**Shape-changing tracked search robot**

**Who and why**
- Rescue teams need to look and listen inside collapsed buildings before people enter.
- The robot is driven by radio. It must be narrow to get in, then broad and steady while its radar listens for breathing.

**Targets**
- Volume: 20 a year
- Build cost: at most €15,000, without the detection equipment
- Mass: at most 25 kg, for two people to carry
- Openings: pass one 300 mm wide and 500 mm high
- Stance: tracks at least 400 mm across when spread
- Gaps: lie straight across 900 mm, also with the power off
- Ledges: get its front on to one 200 mm high
- Slopes: drive up 30 degrees and stay there without power
- Speed: at least 0.25 m/s on the flat
- Work time: 1 hour on a charge
- Transport: stand on a shelf 450 x 600 mm

**Must carry and fit**
- 1 kg of detection equipment, including a radar aerial head of 72 x 52 x 18 mm and its processor of 88 x 58 x 26 mm
- Video to the front and both sides, and sound
- Lithium packs of 25.2 V, which the teams' chargers take; changing one must not disturb the electronics

**Conditions**
- Concrete dust, splashed water, sharp rubble
- A side push of 250 N on the part that holds the equipment
- A stop button cuts all drives, while the video stays on

**Maker**
- A small workshop for short-run robots
- No money for moulds or dies
- Its deburring tumbler takes pieces up to 300 mm long; anything longer costs hand or machine time

**Design reasoning**

**1. What the rubble asks**

Two targets pull apart: 300 mm wide to get in, 400 mm wide to stand. A third, lying across 900 mm, clashes with a 450 x 600 shelf. The robot must therefore fold.

I budget 20 kg: 4.5 for each outer section, 9 for the middle one with the equipment, 1 for each link. The hardest case is the stretched robot resting on its two ends. I size it at the 25 kg limit.

**2. Three short tracks in a chain**

- One hull with flippers stays under 300 wide, so it never gives the 400 stance.
- Two track modules span the gap only with 395 between axles: 2 x 395 + 110 = 900. The equipment would then ride at one end of the robot. Three modules put it in the middle, with a track that can be lifted before and behind it.
- Four modules add about 5.5 kg and pass 25 kg.

Three modules with 280 between axles put the outer axles 1,060 apart in line. Side by side at 188 spacing, the cleats span 2 x 188 + 112 = 488.

**3. One yaw and one pitch joint per link**

Each link has a pitch joint on one module's end axle and a yaw joint on the next module, 85 from that module's drive axle. The arm is 195 long. Because 195 + 85 = 280, the modules fold exactly side by side.

The joint drives can't stand in the joints. A gearmotor with its brake and shaft is 114 long, and a module is 106 high. They lie across the modules instead.

**4. The track module**

- A milled 6061 centre box sits between two hollow wheels, with the motors and one circuit board inside.
- The track is a bought T10 timing belt with sawn rubber cleats bonded on. A moulded track would need a mould.
- A 36:1 gearhead and a 2:1 chain give 72:1. The drive is rated at 4.4 N m at the wheel. At 25 kg, 30 degrees asks 123 N / 3 x 0.041 m = 1.7 N m.
- At 70 rpm and 260 mm a turn, the speed is 0.30 m/s.
- The 7075 axles have ends 1.5 off centre. Turning one tensions the track, so the side plates need no slots that let dust in.

**5. The pitch joint**

In line at 25 kg, the middle module's pitch joint carries 33 N m (27 at 20 kg). The gearhead is rated at 15 N m, so it needs a second stage. A 2:1 gear pair over the 89 between shafts would need a wheel of 119, taller than the module. A 06B chain on 10 and 20 teeth fits.

- The drive gives 28 N m rated and 34 at its peak.
- The brake holds 0.14 x 196 x 2 = 55 N m.
- A slip clutch protects the gearhead from falls: 2 faces x 0.33 x 3,000 N x 20.3 mm = 40 N m, above the drive's peak and below the brake.
- The 42CrMo4 shaft is hollow, so the bus cable leaves through the joint's centre.

**6. The yaw joint**

The motor lies across the module and the axis is upright, so a bevel pair of 16 and 24 teeth turns the corner. It gives 18 N m rated and 20 at its peak. The teeth are bought case-hardened.

At the 25 kg limit, swinging the rear module flat over concrete asks 5.6 kg x 9.81 x 0.348 m = 19 N m at a friction of 1, more than the rated torque. The robot lifts that module before it swings it.

The front module is lifted for its swing too, as its cable loop would otherwise hang low over the rubble. 20 degrees at the middle module's pitch joint raise the loop's clip by 97 x 0.342 = 33 and the yaw axis by 195 x 0.342 = 67. At 25 kg this asks at most 5.6 kg x 9.81 x 0.304 m, and 1 N m for the link: 18 N m of the drive's 28.

With the rear module already in line, the lifted front one would bring the centre of mass 4.5 x 203 / 20 = 46 off the middle, and the cleats end at 56. So the rear module first waits upright, 30 degrees short of the line, as a counterweight. That keeps the centre of mass within (4.5 x 110 + 143 - 94) / 20 = 27.

Stretched out, the yaw joint also takes 38 N m of tilt. Its two bearings stand 45 apart in a 7075 fork, so each carries about 840 N.

**7. Arm and handle**

The arm is 7075, 26 high and 14 thick. Its weakest place is the yaw hub, with 8 mm of metal beside the bore and 22 of height: 38 N m / 645 mm³ = 59 MPa. A C45 handle, keyed and clamped, joins it to the pitch shaft. It opens with one M6 screw, so a module comes off in the field.

**8. The equipment box**

A welded 5052 box stands on four legs over the middle module, clear of the tracks. The legs are part of its side walls.

Under 250 N from the side, the shorter near legs take about 70%. That is 87 N x 24.5 mm / 36 mm³ = 59 MPa across a screw hole. I choose 3.04 sheet for the sides. In 1.9 sheet, as in the floor, the stress at the weld would be 127 MPa, more than softened 5052 bears.

The radar head sits on the rear wall under a plastic cover. The battery slides in through a low door in the front wall, under the electronics tray.

**9. Power, stop and cables**

- All seven drives use the same 24 V, 50 W motor; its spring-applied brake comes in two strengths. One motor for every drive serves the cost aim.
- The stop button opens two relays in the motor supply. The brakes close, and a separate converter keeps the video alive.
- Two buses leave the box: one serves the middle and front modules, the other the rear one. Their cables along the arms need slack at each yaw joint.

**Making, at 20 robots a year**

- *Milled:* centre boxes, forks, arms and handles.
- *Turned:* wheels, axles, flanges, shafts and pins. Wheel drums start as bought pulley bar.
- *Laser-cut:* side plates, covers, gaskets and the track motors' brackets. Side plates, box sides, floor and lid exceed the tumbler's 300, so the edges that hands meet are chamfered by machine. The box rim, 323 long, has no chamfer in the model yet and must get one.
- *Bent and welded:* the box, with floor and rear wall in one sheet.
- *Printed:* chain cases in PETG; radar cover and lid window in ASA. None needs a mould.
- *Sawn:* 51 cleats a robot from rubber strip.
- *Bought:* gearmotors, belts, chains, bevel gears, bearings, potentiometers, seals, battery, radios, cameras and connectors.

**Assembly and service**

1. Close each wheel round its axle or pitch shaft; set the slip clutches to 40 N m.
2. Fit the board and chain drives into the centre box.
3. Add the near plate with its yaw motor, the idler, then the fork and arm.
4. Plug in the leads, close the cover and add the slide strips.
5. Hang the track over the idler and put the drive wheel in inside it.
6. Fit the chain case and chains, and tension the pitch chain. Add the far plate; tension the track, then its chain through holes in the plate.
7. Equip the box and screw its legs to the middle module.
8. Clamp the handles, plug in the bus, set the joint sensors, and test stop circuit and brakes.

**Check against the brief**

- Cost: not costed; the parts list must be priced against €15,000 before release. One motor type, one module design and printed covers serve it.
- Mass: about 20 kg estimated; to be weighed.
- Opening: 229 wide over the forks and 410 high over the antennas. The cable loops can stand out further, so the passage is to be tested.
- Stance: met, 488.
- Gap: length met, 1,060 between the outer axles. With the power off, the pitch brakes hold 55 N m and the clutches 40, against 33 at 25 kg. Strength is calculated; a load test is to come.
- Ledge: at 60 degrees the front axles rise 242, so the reach is met. The climb is to be tested.
- Slope: torque met, and the track brakes hold 5 N m each against 1.7. Grip is to be tested.
- Speed: met, 0.30 m/s.
- Work time: 10 Ah / (3 x 2.0 + 1.5 A) = 80 minutes before the brakes' own current; to be tested.
- Shelf: met, 386 x 517.
- Equipment: the radar head and processor fit at full size, but weigh only 0.27 kg. What else makes up the 1 kg must be asked of the teams and given a place.
- Views and sound: met, with three cameras and a microphone.
- Supply: met, 25.2 V; the pack comes out without lifting the lid.
- Side push: met by calculation for a push midway between the legs, with 59 MPa at the screws and 50 at the weld, where softened 5052 yields at about 65; a push at the box's end is to be tested.
- Stop button: circuit to be tested.
- Dust and water: to be tested.
- Sharp rubble: not met. The far cable loop is lifted for the swing, but by only 33 at its clip, and can still snag on higher rubble; it needs a guard or a higher path. Before release the swing must be tried at 25 kg over broken concrete and on a side slope, where the robot may tip sideways.

Weak spots that stay open:

- In line, neighbouring cleats are only 4 apart. The stop on the arm lets them close by 1.7, and tensioning the track can take 1.5. Belt and cleat tolerances must be worked out against the 0.8 left.
- At 25 kg the pitch drive has almost no reserve for lifting the stretched robot: 33 N m is above its rated 28 and just under its peak. If the robot weighs over 21 kg, it needs a stronger pitch gearmotor.

design.py (build123d, millimetres) builds the pieces and their assembly, and ends with product, the parts list, where each made piece names the folder of its shop programs. Its other words: bodies: what moves as one, the first standing still; joins: how the copies of a body hold; joints: a tree, each at 0 in the pose drawn; couples: gears, screws, belts and cables; rolls: how it runs on the floor; cables: drawn only; order: each copy with the way it comes from, and how far; show: about six seconds of the product at work; along: threaded on before the wire is fixed; yearly: how many are made in a year; spec: the ratings, loads, sizes and flows of such a product; drives: what moves each axis; tools: tool points with their payload. Part 1 of 4:

FILE: design.py
"""Shape-shifting search robot: three single-track modules in a chain, with a control box on the middle one.

Module A (far side) and module C (near side) stand upright; module B is the same module turned over.
A module's own frame has its origin in the middle of the idler, x toward the drive wheel and y across.
The yaw fork stands on its -y side; the chains run, and the pitch shaft comes out, on its +y side.
"""
import math
from functools import cache

from build123d import *


# Skeleton
WHEELBASE = 280
YAW_OFFSET = 85  # from the yaw axis to the drive axle
ARM_L = WHEELBASE - YAW_OFFSET  # from the yaw axis to the next module's pitch axis
YAW_Y = 94  # from a module's middle to its yaw axis; A's fork swings 3.7 clear of the control box's wall and 2.8 of its lid
MODULE_PITCH = 2 * YAW_Y
PITCH_RANGE, YAW_RANGE = [-45, 200], [0, 180]
PITCH_RATED, YAW_RATED, TRACK_RATED = 28, 18, 4.4  # N m at 2.4, 2.1 and 2.0 A
PITCH_PEAK, YAW_PEAK, TRACK_PEAK = 34, 20, 5.3  # N m at the drivers' limits of 2.95, 2.35 and 2.4 A

# Track and wheels
TRACK_W, TRACK_R = 130, 46
CLEATS, CLEAT_L, CLEAT_W, CLEAT_H, CLEAT_FIRST = 17, 112, 9, 7, 30
AXLE_Z = TRACK_R + CLEAT_H
TRACK_PITCH, TOOTH_BASE, TOOTH_TIP, TOOTH_H, CORD_DEEP = 10, 5.3, 3.5, 2.5, 0.93  # T10 belt, DIN 7721
WHEEL_TEETH, GAP_W, GAP_FLOOR, GAP_DEEP = 26, 6, 3.5, 3.4  # T10 pulley, form N
CORD_R = WHEEL_TEETH * TRACK_PITCH / (2 * math.pi)
WHEEL_R = round(CORD_R - CORD_DEEP, 2)
TRACK_TEETH = WHEEL_TEETH + 2 * WHEELBASE // TRACK_PITCH
RIB_W, RIB_TIP, RIB_H = 6, 3.4, 4  # K6 guide
RIB_SLACK = round(math.pi * RIB_H / 2, 1)  # the drive wheel goes in so much nearer to the idler, and passes the guide
DRUM_ENDS, DRUM_BORE, DRUM_SEAT, GROOVE_W, GROOVE_D = (-43, 38.5), 68.5, 70, 7, 72
CAP_Y, IDLER_Y, HUB_Y = -23, 20, 33  # inner faces of the bearings: yaw side, chain side of a pitch idler, chain side of the other wheels
HUB_END, HUB_BORE, HUB_PCD, HUB_SKIRT = 50, 28, 34, 2  # the boss carries the wheel sprocket
PRESS = 0.09  # interference of cap and hub in the drum; the hub holds 80 N m

# Bearings: bore, outside, width, outside of the inner ring
BEARINGS = {6803: (17, 26, 5, 19.9), 6802: (15, 24, 5, 17.9), 6901: (12, 24, 6, 15.8), 6804: (20, 32, 7, 23.9), 6704: (20, 27, 4, 22.2)}
B6803, B6802, B6901, B6804, B6704 = BEARINGS.values()
SEAT_6803, SEAT_6802, SEAT_6901, SEAT_6804, SEAT_6704 = (bearing[1] - 0.01 for bearing in BEARINGS.values())  # M7
LIP_T, LIP_D = 1.5, 23  # shoulder behind a 6803's outer ring
SHOULDER_D = 20  # shoulder behind its inner ring

# Side plates
PLATE_T, PLATE_R = 4.76, 36
PLATE_CHAMFER = 0.4  # round the outer face, where a hand meets it
INNER = 62  # from a module's middle to the inside of a side plate
OUTER = INNER + PLATE_T
SPIGOT_D, RING_PCD, RING_SCREWS = 26, 35, 6
RING_CLOCK = {0: -15, WHEELBASE: 90}  # the first screw of the ring at each axle, seen from the yaw side
SCREW_X, NEAR_SCREW_Z = (43, WHEELBASE - 43), 23
FAR_SCREW_X, FAR_SCREW_Z = (46.5, 228), 7  # between the strands of the chains

# Axles, flanges and the pitch shaft
FLANGE_D, FLANGE_T, LOCK_RIM_T = 41, 6.5, 4.5
AXLE_ENDS, AXLE_END_D, AXLE_SLIP, FLANGE_FLOOR = (-62.5, 74), 10, 0.04, 1
ECCENTRIC, AXLE_THREAD_L, AXLE_SLOT, AXLE_NUT = 1.5, 11, (1.6, 2), (AXLE_END_D, 16, 5)
SEAT_L, SEAT_ROOM_D, SEAT_FLOOR, SEAT_CABLE_ANGLE = 22, 20, -1.5, 30
SEAL = (17, 23, 3)
SHAFT_BORE, SHAFT_WIDE_BORE, SHAFT_BORE_STEP, SHAFT_FLAT, END_FLOAT = 8, 10, 22, 7.5, 0.2
SHAFT_END, SHAFT_THREAD = 90.5, (10, 0.75, 6.5)  # the bus socket's M10 x 0.75
PITCH_KEY, HANDLE_KEY, PITCH_KEY_DEEP, PITCH_KEY_TOP = (5, 28), (5, 16), 3, 10.8  # DIN 6885 A
PITCH_KEYS = {40.5: PITCH_KEY, 76.5: HANDLE_KEY}  # by the places of their middles
KEY_CHAMFER = 0.16
PITCH_POT_T, PITCH_POT_LEAD_R, PITCH_POT_LEAD_ANGLE, PITCH_POT_CLOCK = 7, 25, -15, 120

# Chains: pitch, roller, inner width, width over all, plate height, links, teeth at the axle and at the motor, tooth width
TRACK_CHAIN = (6.35, 3.3, 3.1, 7.9, 6, 60, 24, 12, 2.8)  # 04C-1
PITCH_CHAIN = (9.525, 6.35, 5.72, 13.5, 8.2, 34, 20, 10, 5.3)  # 06B-1: 920 N at the rated torque, 33 MPa in its joints
CHAIN_Y, PITCH_CHAIN_Y, SPROCKET_BORE = 53.4, 48, 19
MOTOR_SPROCKET_D, MOTOR_SPROCKET_SCREW = 17, 4.4
PITCH_PINION_D, PITCH_PINION_SCREW = 20, -5.5

# Slip clutch between the pitch sprocket and its shaft
CLUTCH_D, CLUTCH_THREAD, CLUTCH_FLATS, CLUTCH_NOSE = 51, (28, 1.5), 24, 2
CLUTCH_ENDS = (IDLER_Y + B6803[2], INNER - FLANGE_T - END_FLOAT)
LINING, PRESSURE_T, CLUTCH_NUT = (CLUTCH_THREAD[0] + 0.2, CLUTCH_D, 1.5), 3.04, (42, 7)
DISC_SPRING, DISC_SPRING_FREE, DISC_SPRING_SET = (28.5, 56, 2), 3.6, 2.9  # DIN 2093 B 56: 3000 N as set
CLUTCH_FACE = PITCH_CHAIN_Y + PITCH_CHAIN[8] / 2 + LINING[2]
PRESSURE_Y = 2 * PITCH_CHAIN_Y - CLUTCH_FACE - PRESSURE_T
CLUTCH_FLATS_END = PRESSURE_Y + PRESSURE_T + 1

# Gearmotors. Gearheads: diameter, length, boss, screw circle, screw, depth of its thread, shaft, its length, key, its length, top of the hub's keyway
TRACK_HEAD, JOINT_HEAD = (36, 32, 18, 28, 3, 7, 10, 16, 3, 10, 6.4), (42, 54, 28, 35, 4, 11, 12, 28, 4, 20, 7.8)
BOSS_H, MOTOR_KEY_FROM, MOTOR_D, MOTOR_L, BRAKE_D, BRAKE_L = 2, 2.5, 42, 22, 32, 10
BRACKET_L, BRACKET_H, BRACKET_T, BRACKET_TRAVEL, TRACK_GRID = 54, 54, 3.04, 2.5, (44, 39)  # a key passes the track chain
PITCH_FACE_Y, PITCH_SLIDE = 32, 0.75  # the pitch drive slides 0.5 toward the idler and 2 away from it
TRIPOD_D, TRIPOD_R, TRIPOD_ANGLES, TRIPOD_W, TRIPOD_BLEND = 52, 29.5, (180, 47, -47), 13.5, 6
PITCH_BRACKET_T, REGISTER_D, REGISTER_H, PINION_PASS_D = 6.5, 46, 1.5, 22
BRIDGE_CHEEK, BRIDGE_BEARING, BRIDGE_TOP, BRIDGE_SEAT, BRIDGE_HEAD_ROOM = 23.5, 22.8, 29.6, 24, 9.6  # above the gearhead's face
PORT_D, PORT_DEEP, PORT_RING, PORT_RING_DEEP = 44.5, 11, (45, 1.5), 1.15
PORT_SEAT_D = PORT_RING[0] + 2 * PORT_RING[1]

# Centre box
HULL_X, COVER_X, HULL_H, HULL_FLOOR = (38, WHEELBASE - 38), (42, 232.5), 33, 2.5
WALL_Y, SIDE_WALL, END_WALL, FORK_WALL, FORK_WALL_X = 44, 4, 8, 8, 160
LOW_WALL_Y, STEP_X, PITCH_WALL, PITCH_WALL_X = 39, 120.5, 8, 125  # the far wall steps back for the wider pitch chain
POCKET_X, POCKET_H, POCKET_CORNER = (-38, 29), 29, 6.5  # for the pitch drive, from its port
RELIEF_Y, HULL_CORNER = -41, 10  # both ends are cut back for the wheels
POST_L, POST_H = 9, 23
GASKET_T, GASKET_GAP, REBATE = 1.5, 1, 2.5  # closed-cell foam, squeezed by a third
COVER_T, COVER_SHORT, END_SCREW_IN, SIDE_SCREW_IN, SIDE_SCREW_X, BULGE = 1.9, 0.2, 3, 3.6, 116.5, 5.5
HULL_TOP = HULL_H - COVER_T
STRIP_L, STRIP_W, STRIP_T, STRIP_Y, STRIP_CHAMFER = 200, 12, 4, 30, 1
CASE_R, CASE_WALL, CASE_SIDE, CASE_BLEND_X, CASE_HOLE_D, CASE_PLAY = (36.8, 35.8), 1.5, 2, 26, 66.4, 0.3  # chain case, at the idler and at the drive wheel
CABLE_Y, BUS_ENTRY_Z, POT_ENTRY_Z = -54.8, 9, -12.5  # cables through the idler's end wall
SEAT_CABLE_Z = -INNER - CABLE_Y
YAW_BUS_ENTRY, YAW_POT_ENTRY = (28, -9), (0, -28)  # cables through the yaw plate, from the yaw axis
BUS_D, CORES_D, WIRE_D, LEAD_D, THIN_D = 6.5, 5, 4, 3, 2  # the bus in its sheath, and its four cores in a braided sleeve; motor leads; other leads
YAW_BUSH, BUS_BUSH, LEAD_BUSH, BUSH_L, LONG_BUSH_L = 10, 8, 6, 4.5, 15
YAW_BUSH_L = 13
SEAT_BUSH, SEAT_BUSH_MOUTH = 10, 8.4
YAW_WAYS, END_WAYS = [(YAW_BUSH, YAW_BUS_ENTRY), (LEAD_BUSH, YAW_POT_ENTRY)], [(BUS_BUSH, BUS_ENTRY_Z), (LEAD_BUSH, POT_ENTRY_Z)]

# Module board: it lies under the motors, and its sockets stand between them
BOARD_T, BOARD_CORNER, BOARD_HOLE, STANDOFF_H, CLINCH_D = 1.6, 2, 3.2, 8, 4.2
MODULE_BOARD, MODULE_BOARD_AT, BOARD_EDGE = (110, 72), (119, -16), 4
MODULE_PLUGS = {"yaw bus": (9, -16), "pitch bus": (-1, 4), "track": (31, -30.5), "pitch": (7, -30.5), "yaw": (-1, 23), "pitch angle": (-2, -16), "yaw angle": (19, -13)}
MODULE_DRIVERS, HEAT_PAD = {"track": (33, -16), "pitch": (-14, -24), "yaw": (14, 24)}, (20, 6.35)  # a gap pad under each driver leads its heat into the floor

# Yaw fork, about its axis: y toward the module, z toward the gear housing
FORK_R, FORK_BOTTOM, FORK_TOP, FORK_CAP_TOP, RETAINER_T = 20.5, -21, 27, 33, 1.9
FORK_BACK = YAW_Y - OUTER
FORK_SLOT, FORK_WEB, FORK_ROOM_D, FORK_ROOM_FLOOR, FORK_LIP_D = (-13.5, 9.5), 8.6, 38, 12, 20.6
PINION_ROOM_D, PINION_ROOM_Y, DOWEL_DEEP = 28, 11.2, 7
EAR_W, EAR_T, EAR_BOTTOM = 66, 5, -1
FORK_SCREWS = [(x, z) for x in (-28, 28) for z in (4, 22)]
FORK_DOWELS = [(-16, -16.5), (16, -16.5)]  # outside the O-ring of the yaw motor's port
FORK_CAP_SCREWS, CAP_SPIGOT_D, CAP_RECESS, CAP_CHAMFER = [(-16, 16), (16, 16)], FORK_ROOM_D - 0.04, 0.6, 0.5
DOWEL_D, DOWEL_L = 4, 10
DOWEL_TIGHT, DOWEL_FREE = DOWEL_D - 0.02, DOWEL_D + 0.02
SHIM, GEAR_SHIM = (12, 18, 2), (20, 26, 0.5)  # DIN 988; the gear shims are picked to set the mesh
YAW_KEY, YAW_KEY_Z, YAW_KEY_DEEP, YAW_KEY_TOP = (4, 40), 9, 2.5, 7.8  # DIN 6885 B, half in the arm and half in the bevel wheel
YAW_POT_D, YAW_POT_T, YAW_POT_EAR, YAW_POT_SPAN, YAW_POT_SHAFT, YAW_POT_FLAT = 22, 7, 1.5, 31, 6, 2
BEVEL_MODULE, BEVEL_TEETH, PINION_TEETH, BEVEL_FACE, BEVEL_SHIFT, BEVEL_BACKLASH = 1.5, 24, 16, 7, 0.25, 0.16
APEX_Z, BEVEL_BACK, BEVEL_HUB_D, PINION_HUB_D, RUN_OUT_D = 5, 23, 26, 22.5, 5
GEAR_JOURNAL = B6804[0] + 0.01  # k5
NOSE_RING, NOSE_GROOVE_W = (19, 1), 1.4  # O-ring between the bevel wheel's nose and the gear room's floor
SPACER_L, SPACER_SPIGOT, SPACER_BORE, SPACER_LIP_D, SPACER_SEAT_DEEP = 15.5, (24, 3), 21, 24.5, 6.5  # between yaw plate and gearhead

# Link arm and handle
ARM_H, ARM_T, ARM_HUB_R, ARM_BLEND, ARM_SHORT = 26, 14, 10, 8, 16
ARM_STEP_X, ARM_HUB_TOP = -22, FORK_SLOT[1] - 0.5  # it runs under the gear room's floor
ARM_STOP_X, ARM_STOP_R, ARM_STOP_GAP = -18, 6, 0.2  # a boss meets the fork's web just past each end of the range: in line before two modules' cleats meet, folded before the bus plug meets the plate
WINDOW_W, WINDOW_X = 7.5, (-150, -108)  # cable way
CLIP_X, CLIP_SCREW_Z, CLIP_LEAN = -98, 4, 20  # far from the fork, so that the bus has room to loop; on the near arm it leans up toward the box
CLIP_SKEW = 40  # under the far arm it points across, so that the loop opens sideways and keeps off the ground
CLIP_REACH, CLIP_W, CLIP_T = 10, 8, 0.8
HANDLE_R, HANDLE_T, HANDLE_L, TONGUE_T, TONGUE_FROM = 15, 19, 55, 10, 17
CLAMP_L, CLAMP_H, CLAMP_X, CLAMP_ROOM_D, SLIT, SPOT_FACE = 23, 22, 16, 11, 1.5, 1  # its M6 grips the shaft with 70 N m
HEAD_ROOM_D, HEAD_ROOM_DEEP = 8, 4.4
HANDLE_SCREWS, HANDLE_DOWELS = [(24, 7.5), (48, -7.5)], [(24, -7.5), (48, 7.5)]
ARM_BORE, HANDLE_BORE = B6901[0] + 0.02, B6803[0] + 0.02

# Control box, in the robot's frame
BOX_REAR, BOX_FRONT, BOX_BOTTOM, LID_TOP = -295, 32, 125, 264
SHEET, BEND_R, FLOOR_LIP = 1.9, 2, 4
SIDE_SHEET = 3.04
BOX_SIDE = OUTER + SIDE_SHEET
SHEET_CHAMFER = 0.3  # on the cut edges of the sides, the lip and the lid, which a hand meets
LID_T, LID_BEND_R, LID_DEEP, LID_GAP = 1.52, 1.6, 7.5, 0.5
PANE_X, PANE_W, PANE_CORNER, PANE_PLAY = -148, 84, 2, 0.3  # plastic window, flush in the lid
PANE_FLANGE, PANE_FLANGE_T = 6, 2
BOX_TOP = LID_TOP - LID_T - GASKET_GAP
BOX_MID, BOX_L = (BOX_REAR + BOX_FRONT) / 2, BOX_FRONT - BOX_REAR
FLOOR_Z = BOX_BOTTOM + SHEET
RIM_W, RIM_T, LID_SCREW_PITCH = 12, 3.04, 150
LID_SPACER = (3.2, 6, GASKET_GAP)  # the lid is screwed down on six of these
LEG_W, LEG_END = 28, 8  # a leg ends so far under its lowest screw
CAMERA_Z, SIDE_CAMERA_X, CAMERA_W, CAMERA_THREAD = 244, -182, 24, 16
MIC_Y, MIC_Z, PANEL_THREAD = -50, 246, 12
SOCKET_X, SOCKET_Z, PLUG_OUT, PLUG_DOWN = (-193, -154), 143, 17, 21
BOX_SOCKET, SHAFT_SOCKET = (15, PANEL_THREAD, 11), (14, SHAFT_THREAD[0], 5)  # hexagon, and the thread behind it with its length
SWITCH_X, STOP_X, SWITCH_Z, STOP_THREAD = -250, -214, 228, 16  # on the far side
GUARD_X, GUARD_W, GUARD_OUT, GUARD_CORNER = (-266, -197), 44, 33, 6  # it stands 4 beyond the stop button
ANTENNAS = [(-58, 250, -3), (-43, 232, 6), (43, 250, -8)]  # y, z and the lean that each is set to
ANTENNA_L, ANTENNA_KNEE, SMA_D, SMA_HOLE = 160, 21, 6.35, 6.5  # SMA bulkhead, 1/4-36
DOOR_W, DOOR_H, DOOR_T, DOOR_Z = 80, 54, 4, 154.5
DOOR_SCREWS = [(-35.5, -4), (35.5, -4)]  # under the middle: upside down, the door meets the floor's lip before its holes line up
PAD_W, PAD_TOP, PAD_R, PAD_T, PAD_DEEP = 65, 19, 5, 3, 2  # foam in the door's back
PULL_W, PULL_T, PULL_OUT = 40, 5, 8
RADOME_W, RADOME_H, RADOME_DEEP, RADOME_ROUND, RADOME_WALL, RADOME_Z = 116, 74, 32, 18, 2.5, 186
RADOME_GRID, RADOME_BOSS_D, RADOME_PILOT = (96, 56), 9, 2.3

# Inside the control box
BATTERY = (284, 58, 40)
GRIP_W, GRIP_Z, GRIP_DEEP, GRIP_LIP = 40, (4, 22, 35), 18, 3  # two fingers hook behind the lip
PACK_SOCKET, PACK_SOCKET_Z, PACK_SOCKET_SEAT, PACK_SOCKET_SCREWS = (52, 16, 8), 14, 4.5, (-8, 8)  # off the middle, so that the pack goes in one way only
BLADE, BLADE_Y, FUNNEL = (1, 10, 10), 20, (1.6, 4)  # each funnel takes up the pack's 1 mm of side play
BAY_W, BAY_H, BAY_STOP_W = BATTERY[1] + 2, BATTERY[2] + PAD_DEEP, 30
PACK_STRIP, PACK_STRIP_X = (60, 8), -110
BAY_REAR = BOX_FRONT - BATTERY[0] - PACK_SOCKET[2]
BAY_TOP, BAY_SIDES = FLOOR_Z + BAY_H + SHEET, BAY_REAR + 3 * BEND_R
MOUNTS, MOUNT_D, MOUNT_H, MOUNT_STUD, CLINCH_H = [(x, y) for x in (-203, 2) for y in (-18, 18)], 10, 10, 4, 1.5
TRAY_X, TRAY_W, TRAY_NOTCH = (-272, 10), 102, (62, 16)
TRAY_Z = BAY_TOP + CLINCH_H + MOUNT_H
DECK_Z = TRAY_Z + SHEET
MAIN_BOARD, MAIN_BOARD_X = (90, 96), -52
MAIN_PLUGS = {"battery": (-36, 26), "bus B": (-38, -11), "bus C": (-38, -30), "stop": (-24, 42), "converter": (-8, 42), "radar": (8, 42), "radar link": (22, 42), "video": (39, 26), "command": (39, 8), "navigation": (39, -10)}
RADAR_HEAD, RADAR_CABLE, RADAR_CABLE_D = (72, 52, 18), (0, 198), 8
UNITS = {  # x, y on the tray; length, width, height
    "Radar processor": (-239, 0, 58, 88, 26), "Command radio": (-173, -22, 48, 16, 34), "Video transmitter": (-173, 0, 48, 16, 34),
    "Radar link": (-173, 22, 48, 16, 34), "Converter": (-118, 26, 36, 44, 16)}
UNIT_SCREW_IN = 6
NAVIGATION, NAVIGATION_X, MAST = (36, 28, 14), -143, (60, 5.5, 5)  # it stands across the tray on two brass posts, close under the lid's window

# Screws: depths of blind threads, clearance holes, and the heads of ISO 10642.
# Each goes in with medium threadlocker, which also seals those that reach into a centre box or the control box;
# gearhead faces, panel fittings and the radome are bedded in sealant. Neither is drawn
TAP_DEPTH = {"flange": 6.5, "bracket": 7, "bridge": 12.5, "cover": 7, "strip": 9, "plate": 9.5, "cap": 7.5, "potentiometer": 6, "clip": 7.5}
CLEAR = {3: 3.4, 4: 4.5, 5: 5.5, 6: 6.6}
SINK = {3: 6.72, 4: 8.96, 5: 11.2, 6: 13.44}
THREAD_PITCH = {3: 0.5, 4: 0.7, 5: 0.8, 6: 1}
LEAD_IN = 0.4
UP = (Align.CENTER, Align.CENTER, Align.MIN)
DOWN = (Align.CENTER, Align.CENTER, Align.MAX)


def polar(radius, count, first=0):
    """Points evenly spaced on a circle."""
    return [(radius * math.cos(a), radius * math.sin(a)) for a in (math.radians(first + 360 * k / count) for k in range(count))]


def grid(wide, high, x=0, y=0):
    """The four corners of a rectangle about x, y."""
    return [(x + i * wide / 2, y + j * high / 2) for i in (-1, 1) for j in (-1, 1)]


def pitch_radius(chain, teeth):
    return chain[0] / 2 / math.sin(math.pi / teeth)


def centres(chain):
    """The distance between the two sprockets at which the chain is just taut."""
    pitch, links, large, small = chain[0], *chain[5:8]
    distance = links * pitch / 4
    for _ in range(20):
        lean = math.asin((pitch_radius(chain, large) - pitch_radius(chain, small)) / distance)
        distance = (links - large * (0.5 + lean / math.pi) - small * (0.5 - lean / math.pi)) * pitch / 2 / math.cos(lean)
    return distance


PITCH_MOTOR_X = centres(PITCH_CHAIN)
PITCH_PORT_X = PITCH_MOTOR_X + PITCH_SLIDE
TRACK_MOTOR_X = WHEELBASE - centres(TRACK_CHAIN)
RING = polar(RING_PCD / 2, RING_SCREWS)
TRACK_HEAD_SCREWS, JOINT_HEAD_SCREWS = (polar(head[3] / 2, 4, 45) for head in (TRACK_HEAD, JOINT_HEAD))
NEAR_SCREWS = [(x, z) for x in SCREW_X for z in (-NEAR_SCREW_Z, NEAR_SCREW_Z)]
FAR_SCREWS = [(x, z) for x in FAR_SCREW_X for z in (-FAR_SCREW_Z, FAR_SCREW_Z)]
NEAR_LEG_SCREWS, FAR_LEG_SCREWS = [(-x, AXLE_Z + NEAR_SCREW_Z) for x in SCREW_X], [(-x, AXLE_Z + z) for x, z in FAR_SCREWS]
COVER_MID = sum(COVER_X) / 2
STRIP_SCREWS = grid(COVER_X[1] - COVER_X[0] - 2 * END_SCREW_IN, 2 * STRIP_Y, COVER_MID)
COVER_SCREWS = [(SIDE_SCREW_X, SIDE_SCREW_IN - INNER), (STEP_X + END_SCREW_IN, WALL_Y - SIDE_SCREW_IN)]
TRIPOD = [polar(TRIPOD_R, 1, angle)[0] for angle in TRIPOD_ANGLES]
PITCH_BRACKET_SCREWS, TRACK_BRACKET_SCREWS = [(PITCH_PORT_X + x, z) for x, z in TRIPOD], grid(*TRACK_GRID, TRACK_MOTOR_X)
KEY_HOLES = TRACK_BRACKET_SCREWS + [(TRACK_MOTOR_X + (MOTOR_SPROCKET_D + LEAD_BUSH) / 2, 0)]  # for a key and a lever, to set the track chain after the track
MODULE_BOARD_HOLES = grid(*(size - 2 * BOARD_EDGE for size in MODULE_BOARD))
MAIN_BOARD_HOLES = grid(*(size - 2 * BOARD_EDGE for size in MAIN_BOARD))
LID_SCREWS = [(k * LID_SCREW_PITCH, side * (OUTER - RIM_W / 2)) for k in (-1, 0, 1) for side in (-1, 1)]
RADAR_SCREWS = [(side * (RADAR_HEAD[0] / 2 - UNIT_SCREW_IN), RADOME_Z) for side in (-1, 1)]
UNIT_SCREWS = [(x + side * (length / 2 - UNIT_SCREW_IN), y) for x, y, length, _, _ in UNITS.values() for side in (-1, 1)]
MAST_SCREWS = [(NAVIGATION_X, side * (NAVIGATION[0] / 2 - UNIT_SCREW_IN)) for side in (-1, 1)]
YAW_BEARING_Z = (FORK_BOTTOM, BEVEL_BACK + GEAR_SHIM[2])
PIN_TOP, POT_Z = YAW_BEARING_Z[1] + B6804[2], FORK_BOTTOM - RETAINER_T
PIN_TAIL, PIN_FLAT_L, SHAFT_FLAT_L = POT_Z - YAW_POT_T + 1, YAW_POT_T - 0.5, PITCH_POT_T + 1
NOSE_RING_Z = (FORK_SLOT[1] + FORK_ROOM_FLOOR) / 2
PINION_BEARING_Y, YAW_HEAD_Y = FORK_BACK - B6804[2], YAW_Y - INNER + SPACER_L  # from the yaw axis
PITCH_PINION_ENDS = (PITCH_FACE_Y + BOSS_H + 0.3 - PITCH_CHAIN_Y, PITCH_FACE_Y + BRIDGE_BEARING - END_FLOAT - PITCH_CHAIN_Y)

# Planes across a module, named for the way their normal points
TO_FAR = Plane((0, 0, 0), x_dir=(1, 0, 0), z_dir=(0, 1, 0))
TO_NEAR = Plane.XZ
TO_FRONT = Plane.YZ
TO_REAR = Plane((0, 0, 0), x_dir=(0, -1, 0), z_dir=(-1, 0, 0))


def half_section(*points):
    """Half the section of a turned piece, from corners (diameter, z) or (diameter, z, chamfer)."""
    corners = [Vector(d / 2, z) for d, z, *_ in points]
    outline = []
    for k, (_, _, *size) in enumerate(points):
        here, neighbours = corners[k], (corners[k - 1], corners[(k + 1) % len(points)])
        outline += [here + (other - here).normalized() * size[0] for other in neighbours] if size else [here]
    with BuildSketch(Plane.XZ) as section:
        with BuildLine():
            Polyline(*outline, close=True)
        make_face()
    return section.sketch


def turned(*points):
    with BuildPart() as part:
        revolve(half_section(*points), Axis.Z)
    return part.part


def blind_hole(d, depth):
    """A drilled hole that goes down from z = 0 and ends in the drill's point. Threads are drawn at their major diameter."""
    core = d - THREAD_PITCH[d]
    drilled = depth + 2 * THREAD_PITCH[d]
    with BuildPart() as hole:
        revolve(half_section((0, 0), (d, 0), (d, -depth), (core, -depth), (core, -drilled), (0, -drilled - 0.3 * core)), Axis.Z)
    return hole.part


def sunk_hole(d, depth):
    """A clearance hole for a countersunk screw, down from z = 0."""
    with BuildPart() as hole:
        revolve(half_section((0, 0), (SINK[d], 0), (CLEAR[d], (CLEAR[d] - SINK[d]) / 2), (CLEAR[d], -depth), (0, -depth)), Axis.Z)
    return hole.part


def rims(builder, d, z):
    """The round edges of that diameter at that height."""
    return builder.edges().filter_by(GeomType.CIRCLE).filter_by(lambda edge: abs(2 * edge.radius - d) + abs(edge.arc_center.Z - z) < 0.001)


def on(plane, points):
    """Places on a plane, for holes and screws."""
    return [plane.location * Pos(*point) for point in points]


# ---------------------------------------------------------------- Track and wheels

def along_track(s, radius):
    """The place at s along the track's cord, from the top of the idler: y points outward."""
    half = WHEELBASE + math.pi * CORD_R
    s %= 2 * half
    turn = Pos(WHEELBASE / 2, 0) * Rot(0, 0, 180 * (s >= half)) * Pos(-WHEELBASE / 2, 0)
    s %= half
    return turn * Pos(min(s, WHEELBASE), 0) * Rot(0, 0, -math.degrees(max(s - WHEELBASE, 0) / CORD_R)) * Pos(0, radius)


def toothed_outline():
    """The inside of the track: teeth, and between them lands that lie on the wheels."""
    edges = []
    for k in range(TRACK_TEETH):
        a, b, c, d, middle, e = (along_track(k * TRACK_PITCH + s, WHEEL_R - rise).position for s, rise in (
            (-TOOTH_BASE / 2, 0), (-TOOTH_TIP / 2, TOOTH_H), (TOOTH_TIP / 2, TOOTH_H), (TOOTH_BASE / 2, 0), (TRACK_PITCH / 2, 0), (TRACK_PITCH - TOOTH_BASE / 2, 0)))
        land = Edge.make_line(d, e) if abs(2 * middle.X - WHEELBASE) < WHEELBASE else Edge.make_three_point_arc(d, middle, e)
        edges += [Edge.make_line(a, b), Edge.make_line(b, c), Edge.make_line(c, d), land]
    return Face(Wire(edges))


@cache
def make_track():
    # Endless timing belt: its steel cords stretch 0.01% under the 128 N of the drive's limit, and it is set to 150 N on each run
    with BuildPart() as track:
        with BuildSketch():
            with Locations((WHEELBASE / 2, 0)):
                SlotCenterToCenter(WHEELBASE, 2 * TRACK_R)
            add(toothed_outline(), mode=Mode.SUBTRACT)
        extrude(amount=TRACK_W / 2, both=True)
        with BuildPart() as rib:
            with BuildSketch():
                with Locations((WHEELBASE / 2, 0)):
                    SlotCenterToCenter(WHEELBASE, 2 * WHEEL_R + 2)
                    SlotCenterToCenter(WHEELBASE, 2 * (WHEEL_R - RIB_H), mode=Mode.SUBTRACT)
            extrude(amount=RIB_W / 2, both=True)
            chamfer([edge for face in rib.faces().filter_by(Plane.XY) for wire in face.inner_wires() for edge in wire.edges()], (RIB_W - RIB_TIP) / 2)
    return track.part


@cache
def make_cleat():
    # Cold-bonded to the belt's rubber back, which lies on y = 0
    with BuildPart() as cleat:
        with BuildSketch() as section:
            Trapezoid(CLEAT_W, CLEAT_H, 82, align=(Align.CENTER, Align.MIN))
            fillet(section.vertices().group_by(Axis.Y)[-1], 2.5)
        extrude(amount=CLEAT_L / 2, both=True)
    return cleat.part


def involute_flank(module, teeth, shift, thinner, low, high):
    """Three points (radius, angle from the middle of the gap) on a 20 degree flank."""
    pressure = math.radians(20)
    base = module * teeth / 2 * math.cos(pressure)
    gap = (math.pi / 2 - 2 * shift * math.tan(pressure) + thinner / module) / teeth - (math.tan(pressure) - pressure)
    return [(r, gap + math.tan(a := math.acos(min(base / r, 1))) - a) for r in (low, (low + high) / 2, high)]


def tooth_gap(flank):
    """The gap between two teeth, pointing along x."""
    left = [Vector(r * math.cos(a), r * math.sin(a)) for r, a in flank]
    right = [Vector(p.X, -p.Y) for p in left]
    with BuildSketch() as gap:
        with BuildLine():
            ThreePointArc(*left)
            Polyline(left[-1], left[-1] + Vector(1, 0), right[-1] + Vector(1, 0), right[-1])
            ThreePointArc(*right)
            Line(right[0], left[0])
        make_face()
    return gap.sketch


@cache
def make_wheel_drum():
    # Hollow timing wheel, the same at both ends of a module
    (low, high), tip, floor = DRUM_ENDS, 2 * WHEEL_R, WHEEL_R - GAP_DEEP
    with BuildPart() as drum:
        revolve(half_section((DRUM_SEAT, low, LEAD_IN), (tip, low, 1), (tip, -GROOVE_W / 2), (GROOVE_D, -GROOVE_W / 2), (GROOVE_D, GROOVE_W / 2), (tip, GROOVE_W / 2), (tip, high, 1),
                             (DRUM_SEAT, high, LEAD_IN), (DRUM_SEAT, IDLER_Y), (DRUM_BORE, IDLER_Y), (DRUM_BORE, CAP_Y), (DRUM_SEAT, CAP_Y)), Axis.Z)
        with BuildSketch(Plane.XY.offset(low)):
            with PolarLocations(0, WHEEL_TEETH):
                Polygon((floor, -GAP_FLOOR / 2), (WHEEL_R, -GAP_W / 2), (WHEEL_R, GAP_W / 2), (floor, GAP_FLOOR / 2), align=None)
        extrude(amount=high - low, mode=Mode.SUBTRACT)
    return drum.part


@cache
def make_wheel_hub():
    # Closes the drum on the chain side
    seat, rim, skirt = HUB_Y + B6803[2], DRUM_SEAT + PRESS, DRUM_SEAT - 2 * HUB_SKIRT
    with BuildPart() as hub:
        revolve(half_section((SEAT_6803, HUB_Y, LEAD_IN), (skirt, HUB_Y), (skirt, IDLER_Y), (rim, IDLER_Y, LEAD_IN), (rim, seat, LEAD_IN), (FLANGE_D, seat), (FLANGE_D, HUB_END, LEAD_IN),
                             (HUB_BORE, HUB_END, LEAD_IN), (HUB_BORE, seat + LIP_T), (LIP_D, seat + LIP_T), (LIP_D, seat), (SEAT_6803, seat)), Axis.Z)
        with Locations(on(Plane.XY.offset(HUB_END), polar(HUB_PCD / 2, 4))):
            add(blind_hole(3, TAP_DEPTH["flange"]), mode=Mode.SUBTRACT)
    return hub.part


@cache
def make_wheel_cap():
    # Closes the drum on the yaw side, and a pitch idler on both sides
    seat, rim = CAP_Y - B6803[2], DRUM_SEAT + PRESS
    with BuildPart() as cap:
        revolve(half_section((LIP_D, seat - LIP_T), (rim, seat - LIP_T, LEAD_IN), (rim, CAP_Y, LEAD_IN), (SEAT_6803, CAP_Y, LEAD_IN), (SEAT_6803, seat), (LIP_D, seat)), Axis.Z)
    return cap.part


@cache
def make_axle():
    # Its ends stand off centre: turned by its slot it moves the wheel 1.5 either way and tensions the track, and its nut locks it
    (low, high), step, end = AXLE_ENDS, INNER - FLANGE_T, AXLE_END_D - AXLE_SLIP
    with BuildPart() as axle:
        revolve(half_section((0, -step), (B6803[0], -step, LEAD_IN), (B6803[0], CAP_Y), (SHOULDER_D, CAP_Y), (SHOULDER_D, HUB_Y), (B6803[0], HUB_Y), (B6803[0], step, LEAD_IN), (0, step)), Axis.Z)
        with Locations((ECCENTRIC, 0)):
            add(turned((0, low), (end, low, LEAD_IN), (end, high, 1), (0, high)))  # M10 at the chain end
        with Locations((0, 0, high)):
            Box(SHOULDER_D, *AXLE_SLOT, align=DOWN, mode=Mode.SUBTRACT)
    return axle.part


# Flanges and seats have z = 0 on the inside of the side plate; their spigots end flush with its outside.
SPIGOT = SPIGOT_D - 0.04


def flange(seat_depth):
    """An axle's flange. Its seat stands off centre toward the first screw, as the axle's end does."""
    with BuildPart() as part:
        revolve(half_section((0, -FLANGE_T), (FLANGE_D, -FLANGE_T, LEAD_IN), (FLANGE_D, 0, LEAD_IN), (SPIGOT, 0), (SPIGOT, PLATE_T, 0.3), (0, PLATE_T)), Axis.Z)
        with Locations((ECCENTRIC, 0, -FLANGE_T)):
            Cylinder(AXLE_END_D / 2, seat_depth, align=UP, mode=Mode.SUBTRACT)
        chamfer(rims(part, AXLE_END_D, -FLANGE_T), LEAD_IN)
        with Locations(RING):
            Hole(3 / 2)  # M3
    return part.part


@cache
def make_axle_flange():
    return flange(FLANGE_T + FLANGE_FLOOR)


@cache
def make_lock_flange():
    # Its rim is stepped back, so that the track chain passes it wherever the axle is set
    with BuildPart() as part:
        add(flange(FLANGE_T + PLATE_T))
        revolve(half_section((SPIGOT_D, -FLANGE_T), (FLANGE_D, -FLANGE_T), (FLANGE_D, -LOCK_RIM_T), (SPIGOT_D, -LOCK_RIM_T)), Axis.Z, mode=Mode.SUBTRACT)
        chamfer(rims(part, SPIGOT_D, -FLANGE_T) + rims(part, FLANGE_D, -LOCK_RIM_T), LEAD_IN)
    return part.part


@cache
def make_outer_seat():
    # Carries the pitch shaft's 6803 and its lip seal where the shaft leaves the module
    bore = SEAL[1] - 2
    with BuildPart() as seat:
        revolve(half_section((SEAT_6803, -FLANGE_T, LEAD_IN), (FLANGE_D, -FLANGE_T, LEAD_IN), (FLANGE_D, 0, LEAD_IN), (SPIGOT, 0), (SPIGOT, PLATE_T, 0.3), (SEAL[1], PLATE_T, 0.3),
                             (SEAL[1], PLATE_T - SEAL[2]), (bore, PLATE_T - SEAL[2]), (bore, -LIP_T), (SEAT_6803, -LIP_T)), Axis.Z)
        with Locations(RING):
            Hole(3 / 2)  # M3
    return seat.part


@cache
def make_inner_seat():
    # Carries the pitch shaft's 6802 and the potentiometer; the bus cable turns inside it and leaves by the cross hole
    shoulder = B6802[2] - SEAT_L
    with BuildPart() as seat:
        revolve(half_section((SEAT_6802, -SEAT_L, LEAD_IN), (FLANGE_D, -SEAT_L, LEAD_IN), (FLANGE_D, 0, LEAD_IN), (SPIGOT, 0), (SPIGOT, PLATE_T, 0.3), (0, PLATE_T), (0, SEAT_FLOOR),
                             (SEAT_ROOM_D, SEAT_FLOOR), (SEAT_ROOM_D, shoulder), (SEAT_6802, shoulder)), Axis.Z)
        with Locations(RING):
            add(blind_hole(3, TAP_DEPTH["flange"]), mode=Mode.SUBTRACT)
        with Locations([Pos(x, y, -SEAT_L) * Rot(180, 0, 0) for x, y in polar(RING_PCD / 2, 2, PITCH_POT_CLOCK)]):
            add(blind_hole(3, TAP_DEPTH["flange"]), mode=Mode.SUBTRACT)
        with Locations(Rot(0, 0, SEAT_CABLE_ANGLE) * Pos(0, 0, SEAT_CABLE_Z) * Rot(0, 90, 0)):
            Cylinder(SEAT_BUSH / 2, FLANGE_D, align=UP, mode=Mode.SUBTRACT)
    return seat.part


@cache
def make_pitch_shaft():
    # Hollow, for the bus, whose socket screws into its end; the idler turns freely on it. Nickel-plated for the lip seal
    step, (thread, pitch, deep) = SEAT_L - INNER, SHAFT_THREAD
    start, core, drilled = step - B6802[2], thread - pitch, SHAFT_END - deep - 2 * pitch
    with BuildPart() as shaft:
        revolve(half_section((SHAFT_BORE, SHAFT_BORE_STEP + 0.3 * (SHAFT_WIDE_BORE - SHAFT_BORE)), (SHAFT_WIDE_BORE, SHAFT_BORE_STEP), (SHAFT_WIDE_BORE, start, 1),
                             (B6802[0], start, LEAD_IN), (B6802[0], step), (B6803[0], step), (B6803[0], CAP_Y), (SHOULDER_D, CAP_Y), (SHOULDER_D, IDLER_Y),
                             (B6803[0], IDLER_Y), (B6803[0], SHAFT_END, 0.6), (thread, SHAFT_END, LEAD_IN), (thread, SHAFT_END - deep), (core, SHAFT_END - deep),
                             (core, drilled), (SHAFT_BORE, drilled - 0.3 * (core - SHAFT_BORE))), Axis.Z)
        with BuildSketch(TO_REAR.offset(B6803[0] / 2 - PITCH_KEY_DEEP)):
            for y, (wide, long) in PITCH_KEYS.items():
                with Locations((0, y)):
                    SlotOverall(long, wide, rotation=90)
        extrude(amount=PITCH_KEY[0], mode=Mode.SUBTRACT)
        with BuildSketch(TO_REAR.offset(SHAFT_FLAT)):  # the flat that turns the potentiometer
            with Locations((0, step)):
                Rectangle(SHOULDER_D, 2 * SHAFT_FLAT_L)
        extrude(amount=2, mode=Mode.SUBTRACT)
    return shaft.part


# ---------------------------------------------------------------- Chain drives

def sprocket_tip(chain, teeth):
    return 2 * pitch_radius(chain, teeth) + 0.4 * chain[0]


def sprocket_rim(chain, teeth):
    """Corners of the toothed rim's section, which narrows toward the tips; z = 0 is the chain's middle."""
    tip, half = sprocket_tip(chain, teeth), chain[8] / 2
    return [(tip - 5, -half), (tip, 0.7 - half), (tip, half - 0.7), (tip - 5, half)]


def sprocket_gaps(chain, teeth):
    """All gaps to ISO 606; one of them points along x."""
    roller, r = chain[1], pitch_radius(chain, teeth)
    seat, flank, half_seat = 0.505 * roller + 0.05, 0.12 * roller * (teeth + 2), 70 - 45 / teeth
    outward = Vector(-1, 0).rotate(Axis.Z, -half_seat)
    meet, centre = Vector(r, 0) + outward * seat, Vector(r, 0) + outward * (seat + flank)
    sweep = math.degrees(0.42 * chain[0] / flank)
    left = [centre + (meet - centre).rotate(Axis.Z, turn) for turn in (0, sweep / 2, sweep)]
    right = [Vector(p.X, -p.Y) for p in left]
    with BuildSketch() as gap:
        with BuildLine():
            ThreePointArc(left[0], (r - seat, 0), right[0])
            ThreePointArc(*left)
            ThreePointArc(*right)
            Polyline(left[-1], left[-1] + Vector(2, 0), right[-1] + Vector(2, 0), right[-1])
        make_face()
    with BuildSketch() as gaps:
        with PolarLocations(0, teeth):
            add(gap.sketch)
    return gaps.sketch


@cache
def make_wheel_sprocket():
    face, pilot, half = HUB_END - CHAIN_Y, HUB_BORE - 0.04, TRACK_CHAIN[8] / 2
    with BuildPart() as sprocket:
        revolve(half_section((SPROCKET_BORE, face - 2), (pilot, face - 2, LEAD_IN), (pilot, face), (FLANGE_D, face), (FLANGE_D, -half),
                             *sprocket_rim(TRACK_CHAIN, TRACK_CHAIN[6]), (SPROCKET_BORE, half)), Axis.Z)
        extrude(sprocket_gaps(TRACK_CHAIN, TRACK_CHAIN[6]), half, both=True, mode=Mode.SUBTRACT)
        with Locations(on(Plane.XY.offset(half), polar(HUB_PCD / 2, 4))):
            add(sunk_hole(3, 10), mode=Mode.SUBTRACT)
    return sprocket.part


@cache
def make_pitch_sprocket():
    # It is gripped between two linings and slips at 40 N m: above the drive's 34, under the brake's 55 and the 44 that the gearhead bears
    bore, half = CLUTCH_THREAD[0] + 0.05, PITCH_CHAIN[8] / 2
    with BuildPart() as sprocket:
        revolve(half_section((bore, -half, 0.3), *sprocket_rim(PITCH_CHAIN, PITCH_CHAIN[6]), (bore, half, 0.3)), Axis.Z)
        extrude(sprocket_gaps(PITCH_CHAIN, PITCH_CHAIN[6]), half, both=True, mode=Mode.SUBTRACT)
    return sprocket.part


@cache
def make_clutch_hub():
    # Its two noses stand between the inner rings of the idler's bearing and the shaft's bearing. Its key bears 95 MPa at the drive's limit
    (low, high), bore, thread = CLUTCH_ENDS, B6803[0] + 0.03, CLUTCH_THREAD[0]
    with BuildPart() as hub:
        revolve(half_section((bore, low, 0.3), (SHOULDER_D, low), (SHOULDER_D, low + CLUTCH_NOSE), (thread, low + CLUTCH_NOSE, 1), (thread, CLUTCH_FACE), (CLUTCH_D, CLUTCH_FACE),
                             (CLUTCH_D, high - 0.3, LEAD_IN), (SHOULDER_D, high - 0.3), (SHOULDER_D, high), (bore, high, 0.3)), Axis.Z)
        with BuildSketch(Plane.XY.offset(CLUTCH_FLATS_END)):  # the flats that drive the pressure plate
            Circle(thread)
            Rectangle(2 * thread, CLUTCH_FLATS, mode=Mode.SUBTRACT)
        extrude(amount=low - CLUTCH_FLATS_END, mode=Mode.SUBTRACT)
        Box(PITCH_KEY_TOP, PITCH_KEY[0], high, align=(Align.MAX, Align.CENTER, Align.MIN), mode=Mode.SUBTRACT)
    return hub.part


@cache
def make_pressure_plate():
    with BuildPart() as plate:
        with BuildSketch(mode=Mode.PRIVATE) as hole:
            Circle(CLUTCH_THREAD[0] / 2 + 0.15)
            Rectangle(CLUTCH_D, CLUTCH_FLATS + 0.3, mode=Mode.INTERSECT)
        with BuildSketch():
            Circle(CLUTCH_D / 2)
            add(hole.sketch, mode=Mode.SUBTRACT)
        extrude(amount=PRESSURE_T)
    return plate.part


def motor_sprocket(chain, head, hub_d, low, high, screw, nose=None):
    """A sprocket with its hub, the keyway for a gearhead's shaft, and a set screw a quarter turn from it."""
    half, (shaft, _, key, _, key_top) = chain[8] / 2, head[6:]
    end = [(hub_d, high - 0.5), (nose, high - 0.5), (nose, high)] if nose else [(hub_d, high, 0.3)]
    with BuildPart() as sprocket:
        revolve(half_section((shaft, low, 0.3), (hub_d, low, 0.3), (hub_d, -half), *sprocket_rim(chain, chain[7]), (hub_d, half), *end, (shaft, high, 0.3)), Axis.Z)
        extrude(sprocket_gaps(chain, chain[7]), half, both=True, mode=Mode.SUBTRACT)
        Box(key_top, key, 2 * (high - low), align=(Align.MIN, Align.CENTER, Align.CENTER), mode=Mode.SUBTRACT)
        with Locations(Pos(0, 0, screw) * Rot(-90, 0, 0)):
            Cylinder(3 / 2, hub_d, align=UP, mode=Mode.SUBTRACT)  # M3
    return sprocket.part


@cache
def make_track_motor_sprocket():
    # Bought with its bore, keyway and set screw hole
    return motor_sprocket(TRACK_CHAIN, TRACK_HEAD, MOTOR_SPROCKET_D, WALL_Y + 4 - CHAIN_Y, WALL_Y + TRACK_HEAD[7] + 0.5 - CHAIN_Y, MOTOR_SPROCKET_SCREW)


@cache
def make_pitch_motor_sprocket():
    # Its hub covers the whole of the gearhead's key, and its nose stands at the inner ring of the bridge's bearing
    return motor_sprocket(PITCH_CHAIN, JOINT_HEAD, PITCH_PINION_D, *PITCH_PINION_ENDS, PITCH_PINION_SCREW, B6901[3])


def chain_pins(chain):
    """The pins of a chain whose large sprocket stands at the origin and whose small one stands along x."""
    pitch, links, large, small = chain[0], *chain[5:8]
    r1, r2, distance = pitch_radius(chain, large), pitch_radius(chain, small), centres(chain)
    lean = math.asin((r1 - r2) / distance)
    leaves, run = large * (0.25 + lean / math.pi / 2), distance * math.cos(lean) / pitch
    upper = []
    for k in range(links // 2 + 1):
        if k < leaves:
            upper.append(Vector(-r1, 0).rotate(Axis.Z, -k * 360 / large))
        elif k < leaves + run:
            upper.append(Vector(r1 * math.sin(lean), r1 * math.cos(lean)) + Vector(math.cos(lean), -math.sin(lean)) * (k - leaves) * pitch)
        else:
            upper.append(Vector(distance, 0) + Vector(r2, 0).rotate(Axis.Z, (links // 2 - k) * 360 / small))
    return upper + [Vector(p.X, -p.Y) for p in upper[-2:0:-1]]


@cache
def make_chain(chain):
    pitch, roller, inside, wide, high = chain[:5]
    pins, plate = chain_pins(chain), 0.14 * pitch
    links = [Location((p + q) / 2, (0, 0, math.degrees(math.atan2(q.Y - p.Y, q.X - p.X)))) for p, q in zip(pins, pins[1:] + pins[:1])]
    with BuildPart() as loop:
        for side in (-1, 1):
            for row, plates in ((0, links[::2]), (1, links[1::2])):  # inner and outer plates
                with BuildSketch(Plane.XY.offset(side * (inside / 2 + (plate + 0.1) * row))):
                    with Locations(plates):
                        SlotCenterToCenter(pitch, high - 0.4 * row)
                extrude(amount=side * plate)
        with BuildSketch():
            with Locations(pins):
                Circle(roller / 2)
        extrude(amount=wide / 2 - 0.5, both=True)
    return loop.part


@cache
def make_motor_bracket():
    # The slots let the track motor slide to tension its chain; the screws hold four times the chain's 220 N
    with BuildPart() as bracket:
        with BuildSketch():
            RectangleRounded(BRACKET_L, BRACKET_H, 3)
            Circle(TRACK_HEAD[2] / 2, mode=Mode.SUBTRACT)
            with GridLocations(*TRACK_GRID, 2, 2):
                SlotCenterToCenter(BRACKET_TRAVEL, CLEAR[3], mode=Mode.SUBTRACT)
        extrude(amount=BRACKET_T)
        with Locations(on(Plane.XY.offset(BRACKET_T), TRACK_HEAD_SCREWS)):
            add(sunk_hole(3, BRACKET_T), mode=Mode.SUBTRACT)
    return bracket.part


@cache
def tripod_arms():
    with BuildSketch() as arms:
        for x, y in TRIPOD:
            SlotCenterPoint((0.75 * x, 0.75 * y), (x, y), TRIPOD_W)
    return arms.sketch


@cache
def tripod_plan():
    """A disc that covers the port's O-ring, with one ear between the chain's strands and two behind the sprocket."""
    with BuildSketch() as plan:
        Circle(TRIPOD_D / 2)
        add(tripod_arms())
        fillet(plan.vertices().filter_by(lambda v: abs(math.hypot(v.X, v.Y) - TRIPOD_D / 2) < 0.001 and abs(v.Y) > 1), TRIPOD_BLEND)
    return plan.sketch


def tripod_slots(width):
    with BuildSketch() as slots:
        with Locations(TRIPOD):
            SlotCenterToCenter(BRACKET_TRAVEL, width)
    return slots.sketch

@cache
def make_pitch_bracket():
    # It slides with gearmotor and bridge to tension the chain; the three M5 hold three times the 1.3 kN at which the clutch slips
    top = PITCH_BRACKET_T + REGISTER_H
    with BuildPart() as bracket:
        extrude(tripod_plan(), PITCH_BRACKET_T)
        revolve(half_section((0, 0), (REGISTER_D - 0.04, 0), (REGISTER_D - 0.04, top, LEAD_IN), (0, top)), Axis.Z)
        revolve(half_section((0, 0), (JOINT_HEAD[2], 0), (JOINT_HEAD[2], BOSS_H + 0.2), (PINION_PASS_D, BOSS_H + 0.2), (PINION_PASS_D, top), (0, top)), Axis.Z, mode=Mode.SUBTRACT)
        chamfer(rims(bracket, JOINT_HEAD[2], 0), LEAD_IN)
        extrude(tripod_slots(CLEAR[5]), PITCH_BRACKET_T, mode=Mode.SUBTRACT)
        with Locations(on(Plane.XY.offset(top), JOINT_HEAD_SCREWS)):
            add(sunk_hole(4, top), mode=Mode.SUBTRACT)
    return bracket.part


@cache
def make_pitch_bridge():
    # Its three legs stand round the bracket's register. Its 6901 takes 70% of the chain's pull, and leaves the gearhead 340 N at the drive's limit
    with BuildPart() as bridge:
        extrude(Pos(0, 0, PITCH_BRACKET_T) * tripod_arms(), BRIDGE_CHEEK - PITCH_BRACKET_T)
        Cylinder(REGISTER_D / 2, BRIDGE_CHEEK, align=UP, mode=Mode.SUBTRACT)
        extrude(Pos(0, 0, BRIDGE_CHEEK) * tripod_plan(), BRIDGE_TOP - BRIDGE_CHEEK)
        Cylinder(SEAT_6901 / 2, BRIDGE_BEARING + B6901[2], align=UP, mode=Mode.SUBTRACT)
        Cylinder(FORK_LIP_D / 2, BRIDGE_TOP, align=UP, mode=Mode.SUBTRACT)
        chamfer(rims(bridge, SEAT_6901, BRIDGE_CHEEK), LEAD_IN)
        extrude(tripod_slots(CLEAR[5]), BRIDGE_TOP, mode=Mode.SUBTRACT)
        extrude(Pos(0, 0, BRIDGE_SEAT) * tripod_slots(BRIDGE_HEAD_ROOM), BRIDGE_TOP, mode=Mode.SUBTRACT)
    return bridge.part


@cache
def make_blanking_plate():
    # Closes the pitch motor's port in module A
    with BuildPart() as plate:
        extrude(tripod_plan(), BRACKET_T)
        with Locations(TRIPOD):
            Hole(CLEAR[5] / 2)
    return plate.part


def case_plan(wall, side):
    """The chain case's outline, less a wall at the wheels and another along the sides."""
    (idler, drive), high = (r - wall for r in CASE_R), HULL_H - side
    with BuildSketch() as plan:
        for x, r, way in ((0, idler, 1), (WHEELBASE, drive, -1)):
            reach = math.hypot(CASE_BLEND_X, high)
            u, v = polar(r, 1, math.degrees(math.atan2(high, CASE_BLEND_X) + math.acos(r / reach)))[0]  # where the tangent leaves the wheel
            with Locations(Pos(x, 0) * Rot(0, 0, 90 - 90 * way)):
                Circle(r)
                Polygon((u, v), (u, -v), (CASE_BLEND_X, -high), (WHEELBASE / 2, -high), (WHEELBASE / 2, high), (CASE_BLEND_X, high), align=None)
    return plan.sketch


@cache
def make_chain_case():
    # With the centre box's wall and the chain plate it shuts both chains in; its floors run 0.5 from the ends of the drums
    floor_end, post = FAR_SCREW_X[0] + POST_L / 2, FAR_SCREW_X[1] - POST_L / 2
    with BuildPart() as case:
        extrude(Pos(0, 0, LOW_WALL_Y) * case_plan(0, 0), INNER - LOW_WALL_Y)
        with BuildPart(mode=Mode.SUBTRACT):
            extrude(Pos(0, 0, LOW_WALL_Y) * case_plan(CASE_WALL, CASE_SIDE), INNER - LOW_WALL_Y)
            with Locations((floor_end, 0, LOW_WALL_Y)):
                Box(WHEELBASE, 3 * HULL_H, CASE_WALL, align=(Align.MAX, Align.CENTER, Align.MIN), mode=Mode.SUBTRACT)
            with Locations((post, 0, LOW_WALL_Y)):
                Box(WHEELBASE, 3 * HULL_H, WALL_Y + CASE_WALL - LOW_WALL_Y, align=(Align.MIN, Align.CENTER, Align.MIN), mode=Mode.SUBTRACT)
        with Locations((STEP_X - CASE_PLAY, 0, WALL_Y)):  # the step of the wall
            Box(COVER_X[1] - STEP_X + 2 * CASE_PLAY, 3 * HULL_H, WALL_Y, align=(Align.MIN, Align.CENTER, Align.MAX), mode=Mode.SUBTRACT)
        with BuildSketch():
            with Locations([(x, 0) for x in RING_CLOCK]):
                Circle(CASE_HOLE_D / 2)
            with Locations([(x, 0) for x in FAR_SCREW_X]):  # the two posts place it
                Rectangle(POST_L + 2 * CASE_PLAY, POST_H + 2 * CASE_PLAY)
        extrude(amount=INNER, mode=Mode.SUBTRACT)
    return case.part


# ---------------------------------------------------------------- Side plates: z = 0 is the inside, the idler's axis is the origin

def side_plate(screws, hand=1):
    """hand is -1 on the chain side, whose rings of screws lie in line with those across the module."""
    with BuildPart() as plate:
        with BuildSketch():
            with Locations((WHEELBASE / 2, 0)):
                SlotCenterToCenter(WHEELBASE, 2 * PLATE_R)
        extrude(amount=PLATE_T)
        chamfer(plate.edges().group_by(Axis.Z)[-1], PLATE_CHAMFER)
        for x, clock in RING_CLOCK.items():
            with Locations((x, 0)):
                Hole(SPIGOT_D / 2)
            with Locations([Pos(x, 0, PLATE_T) * Rot(0, 0, hand * clock) * Pos(*point) for point in RING]):
                add(sunk_hole(3, PLATE_T), mode=Mode.SUBTRACT)
        with Locations(on(Plane.XY.offset(PLATE_T), screws)):
            add(sunk_hole(4, PLATE_T), mode=Mode.SUBTRACT)
    return plate.part


@cache
def make_outer_plate():
    return side_plate(NEAR_SCREWS)


@cache
def make_chain_plate():
    with BuildPart() as plate:
        add(side_plate(FAR_SCREWS, -1))
        with Locations(KEY_HOLES):
            Hole(LEAD_BUSH / 2)
    return plate.part


@cache
def make_yaw_plate():
    with BuildPart() as plate:
        add(side_plate(NEAR_SCREWS))
        with Locations((ARM_L, 0, PLATE_T)):
            with Locations((0, APEX_Z)):
                Hole(SPACER_SPIGOT[0] / 2)
                with Locations(JOINT_HEAD_SCREWS):
                    add(sunk_hole(4, PLATE_T), mode=Mode.SUBTRACT)
            for d, points in ((CLEAR[4], FORK_SCREWS), (DOWEL_TIGHT, FORK_DOWELS), *[(bush, [entry]) for bush, entry in YAW_WAYS]):
                with Locations(points):
                    Hole(d / 2)
    return plate.part


# ---------------------------------------------------------------- Centre box, in the module's frame

@cache
def hull_room():
    """The plan of the room inside: the wall is thicker behind the fork and under the pitch drive, and bulges round a cover screw."""
    left, right, near, far = COVER_X[0] + END_WALL, COVER_X[1] - END_WALL, SIDE_WALL - INNER, WALL_Y - SIDE_WALL
    thick, pitch, x = FORK_WALL - INNER, PITCH_FACE_Y - PITCH_WALL, SIDE_SCREW_X
    with BuildSketch() as room:
        Polygon((left, near), (x - 12, near), (x, near + BULGE), (x + 12, near), (FORK_WALL_X - 12, near), (FORK_WALL_X, thick), (right, thick),
                (right, far), (PITCH_WALL_X, far), (PITCH_WALL_X, pitch), (left, pitch), align=None)
        step = room.vertices().sort_by_distance((PITCH_WALL_X, pitch, 0))[0]
        fillet(room.vertices().filter_by(lambda v: v != step), HULL_CORNER)
        fillet(room.vertices().sort_by_distance(step)[0], HULL_CORNER / 2)
    return room.sketch


@cache
def gasket_plan():
    """The outside of the cover's gasket, and of the rebate in which it lies."""
    return offset(hull_room(), REBATE, mode=Mode.PRIVATE)


def hull_plan():
    with BuildSketch() as plan:
        with Locations((WHEELBASE / 2, 0)):
            Rectangle(HULL_X[1] - HULL_X[0], 2 * INNER)
        for x in (COVER_X[0] - HULL_CORNER, COVER_X[1] + HULL_CORNER):
            SlotCenterPoint((x, INNER), (x, RELIEF_Y), 2 * HULL_CORNER, mode=Mode.SUBTRACT)
    return plan.sketch
